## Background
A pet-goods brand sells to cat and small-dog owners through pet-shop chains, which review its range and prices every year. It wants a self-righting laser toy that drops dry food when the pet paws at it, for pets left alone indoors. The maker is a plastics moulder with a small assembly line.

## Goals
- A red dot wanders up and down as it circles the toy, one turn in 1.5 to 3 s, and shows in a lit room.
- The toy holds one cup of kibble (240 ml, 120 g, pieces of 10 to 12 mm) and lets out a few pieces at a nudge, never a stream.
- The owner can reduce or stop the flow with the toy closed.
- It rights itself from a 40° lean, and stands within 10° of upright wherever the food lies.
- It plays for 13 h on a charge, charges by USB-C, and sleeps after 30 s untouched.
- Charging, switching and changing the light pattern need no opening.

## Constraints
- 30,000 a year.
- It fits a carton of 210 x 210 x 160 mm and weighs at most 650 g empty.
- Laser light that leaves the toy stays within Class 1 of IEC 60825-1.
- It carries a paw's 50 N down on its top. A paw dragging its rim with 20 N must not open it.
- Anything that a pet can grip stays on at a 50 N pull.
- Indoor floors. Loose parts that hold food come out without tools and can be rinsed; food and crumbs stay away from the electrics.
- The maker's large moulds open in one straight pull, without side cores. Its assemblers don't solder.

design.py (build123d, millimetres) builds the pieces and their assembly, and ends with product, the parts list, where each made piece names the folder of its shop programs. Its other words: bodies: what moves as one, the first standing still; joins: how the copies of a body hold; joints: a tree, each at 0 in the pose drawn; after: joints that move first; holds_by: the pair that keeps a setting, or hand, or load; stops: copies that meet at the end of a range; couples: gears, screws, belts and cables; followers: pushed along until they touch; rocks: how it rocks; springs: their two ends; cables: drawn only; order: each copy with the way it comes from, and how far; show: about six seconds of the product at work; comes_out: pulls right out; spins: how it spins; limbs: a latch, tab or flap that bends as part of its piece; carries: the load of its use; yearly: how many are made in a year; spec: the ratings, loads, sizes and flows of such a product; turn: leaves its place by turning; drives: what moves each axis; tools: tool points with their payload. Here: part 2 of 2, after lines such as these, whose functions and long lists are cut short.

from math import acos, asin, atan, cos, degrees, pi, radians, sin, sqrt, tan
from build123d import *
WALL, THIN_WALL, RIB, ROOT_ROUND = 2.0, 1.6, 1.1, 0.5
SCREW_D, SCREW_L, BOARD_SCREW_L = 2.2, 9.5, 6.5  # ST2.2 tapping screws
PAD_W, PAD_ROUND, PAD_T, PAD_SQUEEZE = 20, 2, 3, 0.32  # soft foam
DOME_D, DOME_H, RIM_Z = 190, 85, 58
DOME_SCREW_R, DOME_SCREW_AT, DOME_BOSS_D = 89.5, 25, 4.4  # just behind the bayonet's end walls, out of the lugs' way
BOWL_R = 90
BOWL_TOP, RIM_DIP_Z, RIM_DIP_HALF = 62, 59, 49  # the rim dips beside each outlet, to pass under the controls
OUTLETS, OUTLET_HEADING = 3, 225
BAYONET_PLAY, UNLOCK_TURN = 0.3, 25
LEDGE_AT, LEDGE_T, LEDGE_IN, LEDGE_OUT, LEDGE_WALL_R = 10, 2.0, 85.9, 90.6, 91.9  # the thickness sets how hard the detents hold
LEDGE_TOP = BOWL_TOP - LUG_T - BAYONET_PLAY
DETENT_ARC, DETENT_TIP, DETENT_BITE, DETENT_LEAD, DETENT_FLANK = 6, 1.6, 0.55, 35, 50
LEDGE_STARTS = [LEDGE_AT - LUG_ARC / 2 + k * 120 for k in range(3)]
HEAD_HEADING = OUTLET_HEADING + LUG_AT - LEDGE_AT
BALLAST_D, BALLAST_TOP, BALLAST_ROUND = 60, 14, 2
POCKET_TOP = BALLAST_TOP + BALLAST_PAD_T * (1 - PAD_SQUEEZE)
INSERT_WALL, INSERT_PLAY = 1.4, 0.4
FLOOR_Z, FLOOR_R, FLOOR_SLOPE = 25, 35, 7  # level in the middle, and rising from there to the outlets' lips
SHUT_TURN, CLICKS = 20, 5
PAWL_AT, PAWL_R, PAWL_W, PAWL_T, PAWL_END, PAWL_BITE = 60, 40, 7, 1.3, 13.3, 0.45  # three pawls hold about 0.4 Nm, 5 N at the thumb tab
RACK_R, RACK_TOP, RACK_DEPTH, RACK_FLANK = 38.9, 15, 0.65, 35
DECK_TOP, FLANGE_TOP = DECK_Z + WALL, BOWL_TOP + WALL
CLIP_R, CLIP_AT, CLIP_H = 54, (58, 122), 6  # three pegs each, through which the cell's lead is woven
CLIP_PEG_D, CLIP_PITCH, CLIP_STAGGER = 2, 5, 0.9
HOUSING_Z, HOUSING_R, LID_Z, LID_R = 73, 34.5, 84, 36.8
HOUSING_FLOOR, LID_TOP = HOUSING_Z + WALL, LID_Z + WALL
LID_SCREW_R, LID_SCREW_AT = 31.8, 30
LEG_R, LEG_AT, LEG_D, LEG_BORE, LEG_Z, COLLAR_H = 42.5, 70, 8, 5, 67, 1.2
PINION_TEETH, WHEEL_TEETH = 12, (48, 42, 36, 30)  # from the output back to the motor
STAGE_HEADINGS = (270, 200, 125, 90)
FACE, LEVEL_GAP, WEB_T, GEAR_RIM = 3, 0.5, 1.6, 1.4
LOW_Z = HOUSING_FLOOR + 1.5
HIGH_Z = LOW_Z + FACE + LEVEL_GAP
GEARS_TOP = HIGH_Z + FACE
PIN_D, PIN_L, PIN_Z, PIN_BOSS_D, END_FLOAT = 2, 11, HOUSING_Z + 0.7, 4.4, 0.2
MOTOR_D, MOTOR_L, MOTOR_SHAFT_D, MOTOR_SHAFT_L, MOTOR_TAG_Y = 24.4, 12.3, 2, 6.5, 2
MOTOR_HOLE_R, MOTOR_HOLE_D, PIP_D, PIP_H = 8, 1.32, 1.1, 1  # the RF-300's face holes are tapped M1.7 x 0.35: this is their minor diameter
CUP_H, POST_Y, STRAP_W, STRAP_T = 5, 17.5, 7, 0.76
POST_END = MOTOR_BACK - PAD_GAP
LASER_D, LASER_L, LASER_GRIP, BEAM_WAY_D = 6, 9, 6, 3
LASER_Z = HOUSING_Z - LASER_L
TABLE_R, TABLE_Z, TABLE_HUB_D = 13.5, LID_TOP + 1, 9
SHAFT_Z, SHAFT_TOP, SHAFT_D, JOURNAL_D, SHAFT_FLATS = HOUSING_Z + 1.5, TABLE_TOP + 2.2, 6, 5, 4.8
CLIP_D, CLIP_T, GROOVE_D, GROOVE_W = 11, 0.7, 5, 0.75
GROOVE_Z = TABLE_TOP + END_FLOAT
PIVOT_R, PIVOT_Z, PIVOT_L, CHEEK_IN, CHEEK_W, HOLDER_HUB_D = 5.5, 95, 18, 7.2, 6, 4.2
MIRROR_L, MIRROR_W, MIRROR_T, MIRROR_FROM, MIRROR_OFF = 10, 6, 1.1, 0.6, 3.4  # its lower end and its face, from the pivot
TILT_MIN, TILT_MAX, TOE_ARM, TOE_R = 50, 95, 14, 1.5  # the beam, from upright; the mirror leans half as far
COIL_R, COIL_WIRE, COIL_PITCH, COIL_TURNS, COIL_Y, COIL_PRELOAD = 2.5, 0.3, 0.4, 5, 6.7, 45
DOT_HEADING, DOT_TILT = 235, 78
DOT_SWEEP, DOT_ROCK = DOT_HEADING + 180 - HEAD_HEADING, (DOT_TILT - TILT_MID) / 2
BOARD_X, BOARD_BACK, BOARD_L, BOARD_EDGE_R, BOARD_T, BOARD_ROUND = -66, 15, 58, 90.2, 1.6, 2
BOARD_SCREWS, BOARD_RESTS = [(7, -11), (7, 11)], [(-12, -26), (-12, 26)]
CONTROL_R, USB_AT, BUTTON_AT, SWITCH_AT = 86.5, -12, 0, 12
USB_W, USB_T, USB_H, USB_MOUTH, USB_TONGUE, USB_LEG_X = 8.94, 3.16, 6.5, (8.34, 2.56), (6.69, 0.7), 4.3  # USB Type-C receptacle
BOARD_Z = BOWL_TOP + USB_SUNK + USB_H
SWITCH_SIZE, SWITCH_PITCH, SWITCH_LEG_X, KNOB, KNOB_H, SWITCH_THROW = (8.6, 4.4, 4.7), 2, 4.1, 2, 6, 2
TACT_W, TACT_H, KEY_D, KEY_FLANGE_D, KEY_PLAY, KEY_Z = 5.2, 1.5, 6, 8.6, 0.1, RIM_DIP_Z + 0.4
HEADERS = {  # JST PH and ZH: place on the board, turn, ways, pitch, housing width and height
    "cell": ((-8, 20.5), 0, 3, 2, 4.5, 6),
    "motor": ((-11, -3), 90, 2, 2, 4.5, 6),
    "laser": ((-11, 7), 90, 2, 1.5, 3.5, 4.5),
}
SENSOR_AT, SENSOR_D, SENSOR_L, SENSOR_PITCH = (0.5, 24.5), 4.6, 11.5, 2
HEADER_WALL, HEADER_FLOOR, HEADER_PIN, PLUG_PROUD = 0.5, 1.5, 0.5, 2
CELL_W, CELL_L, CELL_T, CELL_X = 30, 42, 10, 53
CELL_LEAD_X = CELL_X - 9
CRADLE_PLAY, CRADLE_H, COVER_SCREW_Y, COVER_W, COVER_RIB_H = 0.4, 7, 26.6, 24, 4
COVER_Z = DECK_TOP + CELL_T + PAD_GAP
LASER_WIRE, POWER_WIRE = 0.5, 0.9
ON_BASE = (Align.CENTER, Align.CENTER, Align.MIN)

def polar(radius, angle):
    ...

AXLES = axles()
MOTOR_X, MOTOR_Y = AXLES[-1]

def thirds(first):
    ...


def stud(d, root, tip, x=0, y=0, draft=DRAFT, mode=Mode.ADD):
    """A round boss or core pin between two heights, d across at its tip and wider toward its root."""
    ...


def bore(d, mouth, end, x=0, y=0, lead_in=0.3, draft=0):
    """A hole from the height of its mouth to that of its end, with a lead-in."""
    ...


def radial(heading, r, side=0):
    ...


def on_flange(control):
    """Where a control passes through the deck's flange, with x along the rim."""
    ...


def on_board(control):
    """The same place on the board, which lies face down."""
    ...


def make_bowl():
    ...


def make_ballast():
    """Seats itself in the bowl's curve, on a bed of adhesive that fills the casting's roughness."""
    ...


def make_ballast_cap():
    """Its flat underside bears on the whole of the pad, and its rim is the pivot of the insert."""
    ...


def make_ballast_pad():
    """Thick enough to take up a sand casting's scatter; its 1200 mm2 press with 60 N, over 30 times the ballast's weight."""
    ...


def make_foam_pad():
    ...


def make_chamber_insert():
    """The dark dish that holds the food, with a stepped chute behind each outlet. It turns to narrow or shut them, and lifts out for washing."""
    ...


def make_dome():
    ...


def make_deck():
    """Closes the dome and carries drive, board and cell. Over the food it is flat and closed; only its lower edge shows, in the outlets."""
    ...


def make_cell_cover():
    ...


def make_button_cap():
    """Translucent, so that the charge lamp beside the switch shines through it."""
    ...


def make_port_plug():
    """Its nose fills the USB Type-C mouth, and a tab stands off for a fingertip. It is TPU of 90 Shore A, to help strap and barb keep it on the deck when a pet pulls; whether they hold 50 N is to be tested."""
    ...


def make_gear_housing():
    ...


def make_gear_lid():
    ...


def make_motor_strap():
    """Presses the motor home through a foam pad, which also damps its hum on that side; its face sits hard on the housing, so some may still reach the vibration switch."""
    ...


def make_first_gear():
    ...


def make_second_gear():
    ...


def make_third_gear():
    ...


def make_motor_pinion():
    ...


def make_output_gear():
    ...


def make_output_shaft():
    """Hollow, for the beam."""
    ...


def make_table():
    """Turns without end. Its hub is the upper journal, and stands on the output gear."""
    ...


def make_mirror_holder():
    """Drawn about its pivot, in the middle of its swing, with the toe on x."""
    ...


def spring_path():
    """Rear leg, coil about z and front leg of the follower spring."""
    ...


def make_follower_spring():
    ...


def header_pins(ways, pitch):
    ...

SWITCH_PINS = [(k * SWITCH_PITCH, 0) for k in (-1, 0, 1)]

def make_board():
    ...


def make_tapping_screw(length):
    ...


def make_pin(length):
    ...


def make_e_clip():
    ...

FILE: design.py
def make_motor():
    """A 300-size can motor, its front face on z = 0."""
    with BuildPart() as motor:
        stud(MOTOR_D, 0, -MOTOR_L, draft=0)
        fillet(motor.faces().sort_by(Axis.Z)[-1].edges(), 0.6)
        stud(6.2, 0, 1.7, draft=0)
        bore(MOTOR_SHAFT_D + 0.04, 1.7, 1 - MOTOR_L, lead_in=0)
        with Locations((0, 0, -0.75)), GridLocations(0, 2 * MOTOR_HOLE_R, 1, 2):
            Cylinder(MOTOR_HOLE_D / 2, 1.5, mode=Mode.SUBTRACT)
        with Locations((-MOTOR_D / 2, 0, 1 - MOTOR_L)), GridLocations(0, 2 * MOTOR_TAG_Y, 1, 2):
            Box(4, 1.6, 0.6)
    return motor.part


def make_motor_rotor():
    with BuildPart() as rotor:
        stud(MOTOR_SHAFT_D, 1 - MOTOR_L, MOTOR_SHAFT_L, draft=0)
        chamfer(rotor.edges().filter_by(GeomType.CIRCLE), 0.2)
    return rotor.part


def make_laser():
    """Shines along z."""
    with BuildPart() as laser:
        Cylinder(LASER_D / 2, LASER_L, align=ON_BASE)
        chamfer(laser.edges().filter_by(GeomType.CIRCLE), 0.2)
        bore(2.4, LASER_L, LASER_L - 1)
    return laser.part


def make_cell():
    with BuildPart() as cell:
        Box(CELL_W, CELL_L, CELL_T, align=ON_BASE)
        fillet(cell.edges(), 1.5)
    return cell.part


def make_mirror():
    """Stands on its lower end, with its silvered face on x = 0."""
    with BuildPart() as mirror:
        Box(MIRROR_T, MIRROR_W, MIRROR_L, align=(Align.MIN, Align.CENTER, Align.MIN))
    return mirror.part


def make_usb_socket():
    with BuildPart() as socket:
        with BuildSketch():
            SlotOverall(USB_W, USB_T)
        extrude(amount=USB_H)
        with BuildSketch(Plane.XY.offset(USB_H)):
            SlotOverall(*USB_MOUTH)
        extrude(amount=-6.2, mode=Mode.SUBTRACT)
        Box(*USB_TONGUE, USB_H - 1.7, align=ON_BASE)
        with Locations((0, 0, -1)), GridLocations(2 * USB_LEG_X, 0, 2, 1):
            Box(0.3, 0.9, 2)
    return socket.part


def make_power_switch():
    length, width, height = SWITCH_SIZE
    with BuildPart() as switch:
        Box(length, width, height, align=ON_BASE)
        with Locations((0, 0, height - 0.9)):
            Box(KNOB + SWITCH_THROW, KNOB + 0.1, 1.8, mode=Mode.SUBTRACT)
        with Locations((0, 0, height - 1.2)):
            Box(KNOB + SWITCH_THROW + 2.4, KNOB + 0.1, 1.2, mode=Mode.SUBTRACT)
        with Locations((0, 0, -1.3)), Locations(*SWITCH_PINS, (SWITCH_LEG_X, 0), (-SWITCH_LEG_X, 0)):
            Box(0.4, 0.5, 2.6)
    return switch.part


def make_switch_knob():
    with BuildPart() as knob:
        with Locations((0, 0, SWITCH_SIZE[2] - 1.75)):
            Box(KNOB, KNOB, KNOB_H + 1.75, align=ON_BASE)
            Box(KNOB + 2, KNOB, 1.1, align=ON_BASE)
    return knob.part


def make_mode_switch():
    with BuildPart() as switch:
        Box(TACT_W, TACT_W, TACT_H - 0.5, align=ON_BASE)
        Cylinder(1, TACT_H, align=ON_BASE)
    return switch.part


def make_vibration_switch():
    with BuildPart() as switch:
        Cylinder(SENSOR_D / 2, SENSOR_L, align=ON_BASE)
        fillet(switch.faces().sort_by(Axis.Z)[-1].edges(), 0.8)
        for x, y in header_pins(2, SENSOR_PITCH):
            stud(HEADER_PIN, 0, -BOARD_T - 1, x, y, draft=0)
    return switch.part


def plug_body(ways, pitch, width):
    """The section of a plug, with the key that lets it in one way only."""
    with BuildSketch(Plane.XY.offset(HEADER_FLOOR)) as section:
        Rectangle(ways * pitch + 0.9, width - 2 * HEADER_WALL)
        with Locations((0, -width / 2 + HEADER_WALL)):
            Rectangle(1, 2 * HEADER_WALL)
    return section.sketch


def make_header(ways, pitch, width, height):
    with BuildPart() as header:
        Box(ways * pitch + 0.9 + 2 * HEADER_WALL, width, height, align=ON_BASE)
        extrude(plug_body(ways, pitch, width), height, mode=Mode.SUBTRACT)
        for x, y in header_pins(ways, pitch):
            stud(HEADER_PIN, -BOARD_T - 1, height - 1, x, y, draft=0)
    return header.part


def make_plug(ways, pitch, width, height):
    with BuildPart() as plug:
        extrude(plug_body(ways, pitch, width), height + PLUG_PROUD - HEADER_FLOOR)
        with Locations((0, 0, height + PLUG_PROUD - 0.4)):
            Box(ways * pitch + 0.9 + 2 * HEADER_WALL, width - 2 * HEADER_WALL, 0.8)
        for x, y in header_pins(ways, pitch):
            bore(HEADER_PIN - 0.02, HEADER_FLOOR, height - 0.5, x, y, lead_in=0)
    return plug.part


# ---------------------------------------------------------------- places

FLIP = Rot(180, 0, 0)
BOWL = Rot(0, 0, OUTLET_HEADING)
HEAD = Rot(0, 0, HEAD_HEADING)
TABLE = HEAD * Rot(0, 0, DOT_SWEEP)
PIVOT = TABLE * Pos(PIVOT_R, 0, PIVOT_Z)
HOLDER = PIVOT * Rot(0, -DOT_ROCK, 0)
MIRROR = PIVOT * Rot(0, -DOT_TILT / 2, 0) * Pos(-MIRROR_OFF, 0, MIRROR_FROM)
COIL = PIVOT * Plane((0, COIL_Y, 0), x_dir=(0, 0, -1), z_dir=(0, -1, 0)).location
MOTOR = HEAD * Pos(MOTOR_X, MOTOR_Y, HOUSING_Z)
STRAP = HEAD * Pos(MOTOR_X, MOTOR_Y, POST_END - STRAP_T)
BOARD = HEAD * Pos(BOARD_X, 0, BOARD_Z + BOARD_T) * Rot(0, 180, 0)  # controls downward
CELL = HEAD * Pos(CELL_X, 0, DECK_TOP)
SWITCH = BOARD * on_board(SWITCH_AT) * Pos(0, 0, BOARD_T)
SOCKETS = {name: BOARD * Pos(place) * Rot(0, 180, 0) * Rot(0, 0, turn) for name, (place, turn, *_) in HEADERS.items()}


def gear_places():
    """Each gear of the train from the output back, turned so that its pinion meshes with the wheel before it."""
    turn, places = DOT_SWEEP, []
    for k, (teeth, heading) in enumerate(zip(WHEEL_TEETH, STAGE_HEADINGS)):
        turn = heading + 180 - (0.5 - (heading - turn) * teeth / 360) % 1 * 360 / PINION_TEETH
        lies = [Pos(0, 0, LOW_Z), Pos(0, 0, GEARS_TOP) * FLIP, Pos(0, 0, LOW_Z), Pos(0, 0, LOW_Z - LEVEL_GAP / 2)][k]
        places.append(HEAD * Pos(AXLES[k + 1]) * Rot(0, 0, turn) * lies)
    return places


THIRD_GEAR, SECOND_GEAR, FIRST_GEAR, PINION = gear_places()

if __name__ == "__main__":
    screw, board_screw, pad, gear_pin = make_tapping_screw(SCREW_L), make_tapping_screw(BOARD_SCREW_L), make_foam_pad(), make_pin(PIN_L)
    assembly = Compound(children=[
        BOWL * make_bowl(),  # Bowl-1
        BOWL * make_ballast(),  # Ballast-1
        BOWL * Pos(0, 0, BALLAST_TOP) * make_ballast_pad(),  # Ballast pad-1
        BOWL * make_ballast_cap(),  # Ballast cap-1
        BOWL * make_chamber_insert(),  # Chamber insert-1
        HEAD * make_deck(),  # Deck-1
        HEAD * make_dome(),  # Dome-1
        HEAD * make_gear_housing(),  # Gear housing-1
        HEAD * make_gear_lid(),  # Gear lid-1
        *[HEAD * Pos(x, y, PIN_Z) * gear_pin for x, y in AXLES[3:0:-1]],  # Gear pin
        MOTOR * make_motor(),  # Motor-1
        MOTOR * make_motor_rotor(),  # Motor rotor-1
        STRAP * make_motor_strap(),  # Motor strap-1
        STRAP * Pos(0, 0, STRAP_T) * pad,  # Foam pad-1
        PINION * make_motor_pinion(),  # Motor pinion-1
        FIRST_GEAR * make_first_gear(),  # First gear-1
        SECOND_GEAR * make_second_gear(),  # Second gear-1
        THIRD_GEAR * make_third_gear(),  # Third gear-1
        TABLE * Pos(0, 0, HIGH_Z) * make_output_gear(),  # Output gear-1
        TABLE * Pos(0, 0, SHAFT_Z) * make_output_shaft(),  # Output shaft-1
        TABLE * Pos(0, 0, GROOVE_Z + GROOVE_W - CLIP_T) * make_e_clip(),  # E-clip-1
        TABLE * make_table(),  # Table-1
        PIVOT * Pos(0, PIVOT_L / 2, 0) * Rot(90, 0, 0) * make_pin(PIVOT_L),  # Pivot pin-1
        HOLDER * make_mirror_holder(),  # Mirror holder-1
        MIRROR * make_mirror(),  # Mirror-1
        HEAD * Pos(0, 0, LASER_Z) * make_laser(),  # Laser-1
        COIL * make_follower_spring(),  # Follower spring-1
        BOARD * make_board(),  # Board-1
        BOARD * on_board(USB_AT) * Pos(0, 0, BOARD_T) * make_usb_socket(),  # USB socket-1
        BOARD * on_board(BUTTON_AT) * Pos(0, 0, BOARD_T) * make_mode_switch(),  # Mode switch-1
        SWITCH * make_power_switch(),  # Power switch-1
        SWITCH * Pos(SWITCH_THROW / 2, 0) * make_switch_knob(),  # Switch knob-1
        BOARD * Pos(SENSOR_AT) * FLIP * make_vibration_switch(),  # Vibration switch-1
        SOCKETS["cell"] * make_header(*HEADERS["cell"][2:]),  # Cell socket-1
        SOCKETS["cell"] * make_plug(*HEADERS["cell"][2:]),  # Cell plug-1
        SOCKETS["motor"] * make_header(*HEADERS["motor"][2:]),  # Motor socket-1
        SOCKETS["motor"] * make_plug(*HEADERS["motor"][2:]),  # Motor plug-1
        SOCKETS["laser"] * make_header(*HEADERS["laser"][2:]),  # Laser socket-1
        SOCKETS["laser"] * make_plug(*HEADERS["laser"][2:]),  # Laser plug-1
        HEAD * on_flange(BUTTON_AT) * Pos(0, 0, FLANGE_TOP) * make_button_cap(),  # Button cap-1
        HEAD * on_flange(USB_AT) * Pos(0, 0, BOWL_TOP) * make_port_plug(),  # Port plug-1
        CELL * make_cell(),  # Cell-1
        HEAD * Pos(CELL_X, 0, COVER_Z - PAD_T) * pad,  # Foam pad-2
        HEAD * Pos(CELL_X, 0, COVER_Z) * make_cell_cover(),  # Cell cover-1
        *[STRAP * Pos(0, side * POST_Y) * FLIP * screw for side in (-1, 1)],  # Screw
        *[HEAD * radial(a, LID_SCREW_R) * Pos(0, 0, LID_TOP) * screw for a in thirds(LID_SCREW_AT)],  # Screw
        *[HEAD * radial(a, LEG_R) * Pos(0, 0, LEG_Z + WALL) * screw for a in thirds(LEG_AT)],  # Screw
        *[HEAD * Pos(CELL_X, side * COVER_SCREW_Y, COVER_Z + THIN_WALL) * screw for side in (-1, 1)],  # Screw
        *[HEAD * radial(a, DOME_SCREW_R) * Pos(0, 0, BOWL_TOP) * FLIP * screw for a in thirds(DOME_SCREW_AT)],  # Screw
        *[HEAD * Pos(BOARD_X - x, y, BOARD_Z + BOARD_T) * board_screw for x, y in BOARD_SCREWS],  # Board screw
    ])


def spot(place, x=0, y=0, z=0):
    return list((place * Pos(x, y, z)).position)


def way(place, x, y, z):
    return list(((place * Pos(x, y, z)).position - place.position).normalized())


def wire(d, colour, *through):
    """A wire through (body, place, point, direction)."""
    return {"d": d, "finish": f"{colour} plastic", "through": [[body, spot(place, *point), way(place, *heading)] for body, place, point, heading in through]}


def into_plug(name, k):
    """The last point of a wire: in way k of that plug."""
    _, _, ways, pitch, _, height = HEADERS[name]
    return "head", SOCKETS[name], (*header_pins(ways, pitch)[k], height + PLUG_PROUD), (0, 0, -1)


def cell_wire(k, colour):
    """The three lie one above the other where they weave through the pegs."""
    side, z = (k - 1) * 1.1, DECK_TOP + 2.2 + k * 1.1
    weave = (CLIP_PEG_D + POWER_WIRE) / 2 + 0.05 - CLIP_STAGGER
    return wire(POWER_WIRE, colour, ("head", HEAD, (CELL_LEAD_X - side, CELL_L / 2, z), (0, 1, 0)),
                *[("head", HEAD * radial(heading, CLIP_R), (-((-1) ** peg) * weave, peg * CLIP_PITCH, z), (0, 1, 0)) for heading in CLIP_AT for peg in (-1, 0, 1)],
                ("head", HEAD, (-45 - side, 37 - side, 71), (-0.3, -0.3, 0.9)), ("head", HEAD, (-53 - 1.8 * side, 27, 83.5), (-0.4, -1, 0)), into_plug("cell", 2 - k))


def motor_wire(k, colour):
    y = (2 * k - 1) * MOTOR_TAG_Y
    return wire(POWER_WIRE, colour, ("head", MOTOR, (-MOTOR_D / 2 - 2, y, 1 - MOTOR_L), (-1, 0, 0)),
                ("head", HEAD, (-44, y / 2 + 1, 72), (0, 0, 1)), ("head", HEAD, (-50, y / 2 - 1.5, 83), (-1, 0, 0)), into_plug("motor", k))


def laser_wire(k, colour):
    """Lies still, under the gear housing."""
    x = (k - 0.5) * 1.2
    return wire(LASER_WIRE, colour, ("head", HEAD, (x, 0, LASER_Z), (0, 0, -1)), ("head", HEAD, (x, 8, 58), (0, 1, 0)), ("head", HEAD, (-19, 28 + x, 59), (-1, 0, 0)),
                ("head", HEAD, (-43, 12 + x, 72), (-0.2, -0.3, 1)), ("head", HEAD, (-50, 7 + x, 81.5), (-1, 0, 0)), into_plug("laser", k))


def made(folder, material, finish, **more):
    return {"folder": folder, "material": material, "finish": finish, **more}


def bought(name, material, finish, grams, **more):
    return {"bought": name, "material": material, "finish": finish, "grams": grams, **more}


def put(*copies, by=(0, 0, 1), travel=30):
    return {"put": list(copies), "from": list(by), "travel": travel}


def screws(first, last):
    return [f"Screw-{k}" for k in range(first, last + 1)]


def axle(name, k):
    return {"name": name, "type": "hinge", "on": "head", "moves": name, "at": spot(HEAD, *AXLES[k], HIGH_Z), "axis": [0, 0, 1]}


def mesh(follows, drive, stage, between):
    return {"follows": follows, "drive": drive, "ratio": -WHEEL_TEETH[stage] / PINION_TEETH, "between": between}


def box_round(corners, low, high):
    xs, ys = zip(*corners)
    return [[min(xs) - 0.1, min(ys) - 0.1, low], [max(xs) + 0.1, max(ys) + 0.1, high]]


def detent(k):
    """The free end of a bayonet ledge, which dips as the lug passes."""
    start, root = LEDGE_STARTS[k], LEDGE_STARTS[k] + DETENT_ARC
    corners = [polar(r, heading) for r in (LEDGE_IN, LEDGE_OUT) for heading in (start - DETENT_TIP, start + DETENT_ARC / 2)]
    return {"name": f"detent {k + 1}", "of": "Deck-1", "box": box_round(corners, LEDGE_TOP - LEDGE_T - 0.1, LEDGE_TOP + BAYONET_PLAY + DETENT_BITE + 0.05),
            "at": spot(HEAD, *polar((LEDGE_IN + LEDGE_OUT) / 2, root - 0.5), LEDGE_TOP - LEDGE_T / 2), "axis": way(HEAD, *polar(1, root), 0), "range": [0, 3.5]}


def pawl(k):
    """A pawl of the insert, which swings outward over the rack's teeth."""
    place, root = radial(thirds(PAWL_AT)[k], PAWL_R), FLOOR_Z - INSERT_WALL
    corners = [spot(place, x, y)[:2] for x in (-PAWL_T / 2, PAWL_T / 2) for y in (-PAWL_W / 2, PAWL_W / 2)] + [spot(place, RACK_R - RACK_DEPTH - PAWL_R)[:2]]
    return {"name": f"pawl {k + 1}", "of": "Chamber insert-1", "box": box_round(corners, PAWL_END - 1, root),
            "at": spot(BOWL * place, 0, 0, root), "axis": way(BOWL * place, 0, -1, 0), "range": [0, 3.5]}


DOWN = (0, 0, -1)
ACETAL, MOTOR_NAME = "acetal (POM)", "DC motor RF-300 with knurled shaft, 3 V 0.3 W, 3200 rpm, 0.3 mNm rated"
SWITCH_NAME = "slide switch SPDT 12 V 0.5 A, 8.6 x 4.4, 2 mm pitch"
DOME_GRADE = "opal MABS: clear ABS with a diffuser and no white pigment, passing 55 % at 650 nm"
SPRING_TIPS = [spot(COIL, *(spring_path() @ end)) for end in (0, 1)]

product = {
    "name": "Laser treat tumbler",
    "yearly": 30000,
    "pieces": {
        "Bowl": made("bowl", "ABS", "#5e70bd plastic"),
        "Ballast": made("ballast", "cast iron", "black paint"),
        "Ballast cap": made("ballast_cap", "ABS", "#5e70bd plastic"),
        "Ballast pad": made("ballast_pad", "foam", "black foam"),
        "Chamber insert": made("chamber_insert", "PP", "#3a4140 plastic"),
        "Deck": made("deck", "ABS", "#d8dadc plastic"),
        "Dome": made("dome", "ABS", "#f4f5f8 plastic", grade=DOME_GRADE),
        "Gear housing": made("gear_housing", ACETAL, "#8d9196 plastic"),
        "Gear lid": made("gear_lid", ACETAL, "#8d9196 plastic"),
        "Motor strap": made("motor_strap", "galvanised steel DX51D", "zinc steel"),
        "Motor pinion": made("motor_pinion", ACETAL, "#f1eee2 plastic"),
        "First gear": made("first_gear", "PA6", "#f1eee2 plastic"),
        "Second gear": made("second_gear", ACETAL, "#f1eee2 plastic"),
        "Third gear": made("third_gear", "PA6", "#f1eee2 plastic"),
        "Output gear": made("output_gear", ACETAL, "#f1eee2 plastic"),
        "Output shaft": made("output_shaft", "cold-heading steel C10C", "zinc steel"),
        "Table": made("table", "PA6", "black plastic"),
        "Mirror holder": made("mirror_holder", "PA6", "black plastic"),
        "Follower spring": made("follower_spring", "spring steel", "steel", flexible=True),
        "Board": made("board", "FR4", "green"),
        "Button cap": made("button_cap", "silicone", "#e6e8ea rubber"),
        "Port plug": made("port_plug", "TPU", "#e6e8ea rubber"),
        "Foam pad": made("foam_pad", "foam", "black foam"),
        "Cell cover": made("cell_cover", "ABS", "#d8dadc plastic"),
        "Motor": bought(MOTOR_NAME, "steel", "zinc steel", 21.6),
        "Motor rotor": bought(MOTOR_NAME, "steel", "steel", 0.4),
        "Laser": bought("laser diode module 650 nm, 3.3 V 20 mA, Class 1 (0.39 mW), 6 x 9", "brass", "brass", 1.2),
        "Mirror": bought(f"first-surface mirror {MIRROR_L} x {MIRROR_W} x {MIRROR_T}, self-adhesive", "glass", "chrome", 0.17),
        "Cell": bought("lithium polymer cell 103040, 3.7 V 1200 mAh, with protection circuit and 10k NTC thermistor", "aluminium", "aluminium", 22),
        "USB socket": bought("USB-C receptacle, upright, 6 pins, 5 V 3 A", "stainless steel", "stainless steel", 0.5),
        "Mode switch": bought("tactile switch 5.2 x 5.2 x 1.5, 12 V 50 mA", "stainless steel", "stainless steel", 0.1),
        "Vibration switch": bought("spring vibration switch SW-18010P, 12 V 20 mA", "PVC", "black plastic", 0.3),
        "Power switch": bought(SWITCH_NAME, "steel", "zinc steel", 0.5),
        "Switch knob": bought(SWITCH_NAME, "PA6", "black plastic", 0.05),
        "Cell socket": bought("JST B3B-PH-K header, 3 ways, 2 A", "PA6", "white plastic", 0.2),
        "Cell plug": bought("JST PHR-3 plug with crimp contacts, 2 A", "PA6", "white plastic", 0.2),
        "Motor socket": bought("JST B2B-PH-K header, 2 ways, 2 A", "PA6", "white plastic", 0.15),
        "Motor plug": bought("JST PHR-2 plug with crimp contacts, 2 A", "PA6", "white plastic", 0.15),
        "Laser socket": bought("JST B2B-ZR header, 2 ways, 1 A", "PA6", "white plastic", 0.1),
        "Laser plug": bought("JST ZHR-2 plug with crimp contacts, 1 A", "PA6", "white plastic", 0.1),
        "Screw": {"bought": f"TAPPING {SCREW_D}x{SCREW_L}"},
        "Board screw": {"bought": f"TAPPING {SCREW_D}x{BOARD_SCREW_L}"},
        # The knurls of pins and motor shaft stand 0.1 proud and bite into the plastic; they are drawn plain
        "Gear pin": bought(f"axle pin {PIN_D} x {PIN_L}, knurled at one end", "steel", "steel", 0.27),
        "Pivot pin": bought(f"axle pin {PIN_D} x {PIVOT_L}, knurled at one end", "steel", "steel", 0.45),
        "E-clip": {"bought": f"DIN6799 {GROOVE_D}"},
    },
    "bodies": {
        "bowl": ["Bowl-1", "Ballast-1", "Ballast pad-1", "Ballast cap-1"],
        "insert": ["Chamber insert-1"],
        "head": ["Deck-1", "Dome-1", "Gear housing-1", "Gear lid-1", "Gear pin-1", "Gear pin-2", "Gear pin-3", "Laser-1",
                 "Motor-1", "Motor strap-1", "Foam pad-1", "Board-1", "USB socket-1", "Mode switch-1", "Power switch-1", "Vibration switch-1", "Cell socket-1", "Cell plug-1", "Motor socket-1",
                 "Motor plug-1", "Laser socket-1", "Laser plug-1", "Button cap-1", "Port plug-1", "Cell-1", "Foam pad-2", "Cell cover-1",
                 "Board screw-1", "Board screw-2", *screws(1, 13)],
        "table": ["Table-1", "Pivot pin-1", "Follower spring-1", "Output shaft-1", "Output gear-1", "E-clip-1"],
        "holder": ["Mirror holder-1", "Mirror-1"],
        "third gear": ["Third gear-1"],
        "second gear": ["Second gear-1"],
        "first gear": ["First gear-1"],
        "rotor": ["Motor rotor-1", "Motor pinion-1"],
        "knob": ["Switch knob-1"],
    },
    "joins": [
        ["Ballast cap-1", "Bowl-1", "weld"],  # ultrasonic; the ridge that melts is drawn as moulded
        ["Ballast-1", "Bowl-1", "glue"],  # a bed of hot melt
        ["Ballast pad-1", "Ballast-1", "glue"], ["Foam pad-1", "Motor strap-1", "glue"], ["Foam pad-2", "Cell cover-1", "glue"], ["Mirror-1", "Mirror holder-1", "glue"],  # self-adhesive
        *[[f"Gear pin-{k}", "Gear housing-1", "press"] for k in (1, 2, 3)],
        ["Motor pinion-1", "Motor rotor-1", "press"], ["Pivot pin-1", "Table-1", "press"], ["Laser-1", "Gear housing-1", "press"],
        *[[part, "Board-1", "solder"] for part in ("USB socket-1", "Mode switch-1", "Power switch-1", "Vibration switch-1", "Cell socket-1", "Motor socket-1", "Laser socket-1")],
        *[[f"{lead} plug-1", f"{lead} socket-1", "press"] for lead in ("Cell", "Motor", "Laser")],  # friction-locked, and pulled by hand
        ["Port plug-1", "Deck-1", "snap"],
    ],
    "joints": [
        # The detents hold the turn and the ledges hold the lift; only the unlocked head is held by hand
        {"name": "bayonet", "type": "turn-slide", "on": "bowl", "moves": "head", "at": [0, 0, BOWL_TOP], "axis": [0, 0, 1],
         "range": {"turn": [0, UNLOCK_TURN], "slide": [0, 70]}, "after": {"bayonet.turn": UNLOCK_TURN}, "comes_out": True, "holds_by": "hand"},
        {"name": "shutter", "type": "hinge", "on": "bowl", "moves": "insert", "at": [0, 0, POCKET_TOP], "axis": [0, 0, 1], "range": [0, SHUT_TURN],
         "holds_by": ["Chamber insert-1", "Bowl-1"]},
        {"name": "sweep", "type": "hinge", "on": "head", "moves": "table", "at": [0, 0, TABLE_Z], "axis": [0, 0, 1]},
        {"name": "tilt", "type": "hinge", "on": "table", "moves": "holder", "at": spot(PIVOT), "axis": way(PIVOT, 0, 1, 0), "range": [(DOT_TILT - end) / 2 for end in (TILT_MAX, TILT_MIN)]},
        axle("third gear", 1), axle("second gear", 2), axle("first gear", 3), axle("rotor", 4),
        {"name": "power", "type": "slide", "on": "head", "moves": "knob", "at": spot(SWITCH, 0, 0, SWITCH_SIZE[2]), "axis": way(SWITCH, -1, 0, 0),
         "range": [0, SWITCH_THROW], "holds_by": ["Switch knob-1", "Power switch-1"]},
    ],
    "stops": [
        {"joint": "bayonet.turn", "at": 0, "between": ["Deck-1", "Bowl-1"]},
        *[{"joint": "shutter", "at": end, "between": ["Chamber insert-1", "Bowl-1"]} for end in (0, SHUT_TURN)],
        *[{"joint": "power", "at": end, "between": ["Switch knob-1", "Power switch-1"]} for end in (0, SWITCH_THROW)],
    ],
    "couples": [
        mesh("third gear", "sweep", 0, ["Third gear-1", "Output gear-1"]),
        mesh("second gear", "third gear", 1, ["Second gear-1", "Third gear-1"]),
        mesh("first gear", "second gear", 2, ["First gear-1", "Second gear-1"]),
        mesh("rotor", "first gear", 3, ["Motor pinion-1", "First gear-1"]),
    ],
    "limbs": [limb(k) for limb in (detent, pawl) for k in range(3)],
    "followers": [
        {"joint": "tilt", "between": ["Mirror holder-1", "Gear lid-1"], "toward": 1},
        *[{"joint": f"{limb} {k}", "between": [f"{limb} {k}", "Bowl-1"], "toward": -1} for limb in ("detent", "pawl") for k in (1, 2, 3)],
    ],
    "springs": [{"copy": "Follower spring-1", "from": ["table", SPRING_TIPS[0]], "to": ["holder", SPRING_TIPS[1]]}],
    # 0.3 mNm through 105 : 1 at 65 % gives 20 mNm, and the cam asks about 1. The table carries no wire and meets no stop,
    # so the controller may reverse it at random without knowing where it is.
    "drives": [{"joint": "sweep", "by": ["Motor-1", "Motor rotor-1"], "rated": 0.015, "peak": 0.02, "speed": 180, "brake": False}],
    "tools": [{"on": "Mirror-1", "at": spot(MIRROR, 0, 0, MIRROR_L / 2), "payload_kg": 0}],
    "rocks": {"axis": [0, 1, 0], "centre": [0, 0, BOWL_R], "range": [-45, 45]},  # then the dome's rim meets the floor
    "spins": {"axis": [0, 0, 1], "at": [0, 0, 0]},
    "carries": [{"on": ["Chamber insert-1"], "newtons": 1.2}],  # one cup of kibble
    # Rails: VBUS, 5 V 0.3 A from the USB-C socket, feeds the TP4056 charger. VBAT, 3.7 V from the cell by its three wires
    # (plus, minus, thermistor), passes the power switch to a 3.3 V 600 mA regulator, so that switch cuts motor and laser.
    # Motor: 40 mA, 0.4 A stalled, from the DRV8837 bridge by its own pair. Laser: 20 mA from an AO3400A by its own pair.
    # Mode switch and vibration switch are on the board, at inputs of the ATtiny404. There is no brake and no encoder.
    # Each pair or trio comes as a finished lead with its plug: none passes through a hole, and none moves.
    "cables": [cell_wire(0, "white"), cell_wire(1, "black"), cell_wire(2, "red"), motor_wire(0, "red"), motor_wire(1, "black"), laser_wire(0, "red"), laser_wire(1, "blue")],
    "order": [
        {"put": ["Bowl-1"]}, put("Ballast-1", travel=70), put("Ballast pad-1", travel=60), put("Ballast cap-1", travel=60), put("Chamber insert-1", travel=60),
        {"group": "motor", "steps": [{"put": ["Motor-1", "Motor rotor-1"]}, put("Motor pinion-1")]},
        {"group": "output", "steps": [{"put": ["Output shaft-1"]}, put("Output gear-1")]},
        {"group": "holder", "steps": [{"put": ["Mirror holder-1"]}, put("Mirror-1", by=way(MIRROR, -1, 0, 0)), put("Follower spring-1", by=way(TABLE, 0, 1, 0))]},
        {"group": "table", "steps": [{"put": ["Table-1"]}, put("@holder"), put("Pivot pin-1", by=way(TABLE, 0, 1, 0))]},
        {"group": "drive", "steps": [
            {"put": ["Gear housing-1"]}, put("Gear pin-1", "Gear pin-2", "Gear pin-3"), put("Laser-1", by=DOWN), put("@motor", by=DOWN),
            {"group": "strap", "steps": [{"put": ["Motor strap-1"]}, put("Foam pad-1")]}, put("@strap", by=DOWN), put(*screws(1, 2), by=DOWN),
            put("First gear-1", "Third gear-1"), put("Second gear-1"), put("@output"), put("Gear lid-1"), put(*screws(3, 5)), put("@table"),
            put("E-clip-1", by=way(TABLE, -1, 0, 0), travel=12)]},
        {"group": "board", "steps": [
            {"put": ["Board-1"]}, put("USB socket-1", "Mode switch-1", by=DOWN), put("Power switch-1", "Switch knob-1", by=DOWN),
            put("Cell socket-1", "Motor socket-1", "Laser socket-1", "Vibration switch-1")]},
        {"group": "head", "steps": [
            {"put": ["Deck-1"]}, put("Port plug-1", by=DOWN), put("Button cap-1"), put("@board"), put("Board screw-1", "Board screw-2"), put("@drive", travel=40), put(*screws(6, 8)),
            put("Cell-1"), {"group": "cover", "steps": [{"put": ["Cell cover-1"]}, put("Foam pad-2", by=DOWN)]}, put("@cover"), put(*screws(9, 10)),
            put("Cell plug-1", "Motor plug-1", "Laser plug-1"), put("Dome-1", travel=60), put(*screws(11, 13), by=DOWN)]},
        {**put("@head", travel=60), "turn": {"at": [0, 0, 0], "axis": [0, 0, 1], "angle": UNLOCK_TURN}},
    ],
    "show": [
        {"move": {"shutter": SHUT_TURN}, "seconds": 0.4},
        {"move": {"shutter": 0}, "seconds": 0.4},
        {"light": True, "seconds": 0.3},
        {"move": {"sweep": 110}, "seconds": 0.8},
        {"move": {"sweep": -60, "rock": 25}, "seconds": 1},
        {"move": {"sweep": -210, "rock": -20}, "seconds": 0.9},
        {"move": {"sweep": -70, "rock": 12}, "seconds": 0.8},
        {"move": {"sweep": 70, "rock": -6}, "seconds": 0.8},
        {"move": {"sweep": 0, "rock": 0, "spin": 120}, "seconds": 0.8},
    ],
    "spec": {
        "size": [DOME_D, DOME_D, RIM_Z + DOME_H],
        "grams": 560,
        "volts": 3.7, "watts": 0.32, "run_hours": 13,
        "loads": [{"on": "Dome-1", "newtons": 50, "way": [0, 0, -1], "at": [0, 0, RIM_Z + DOME_H]}],  # a paw
    },
}
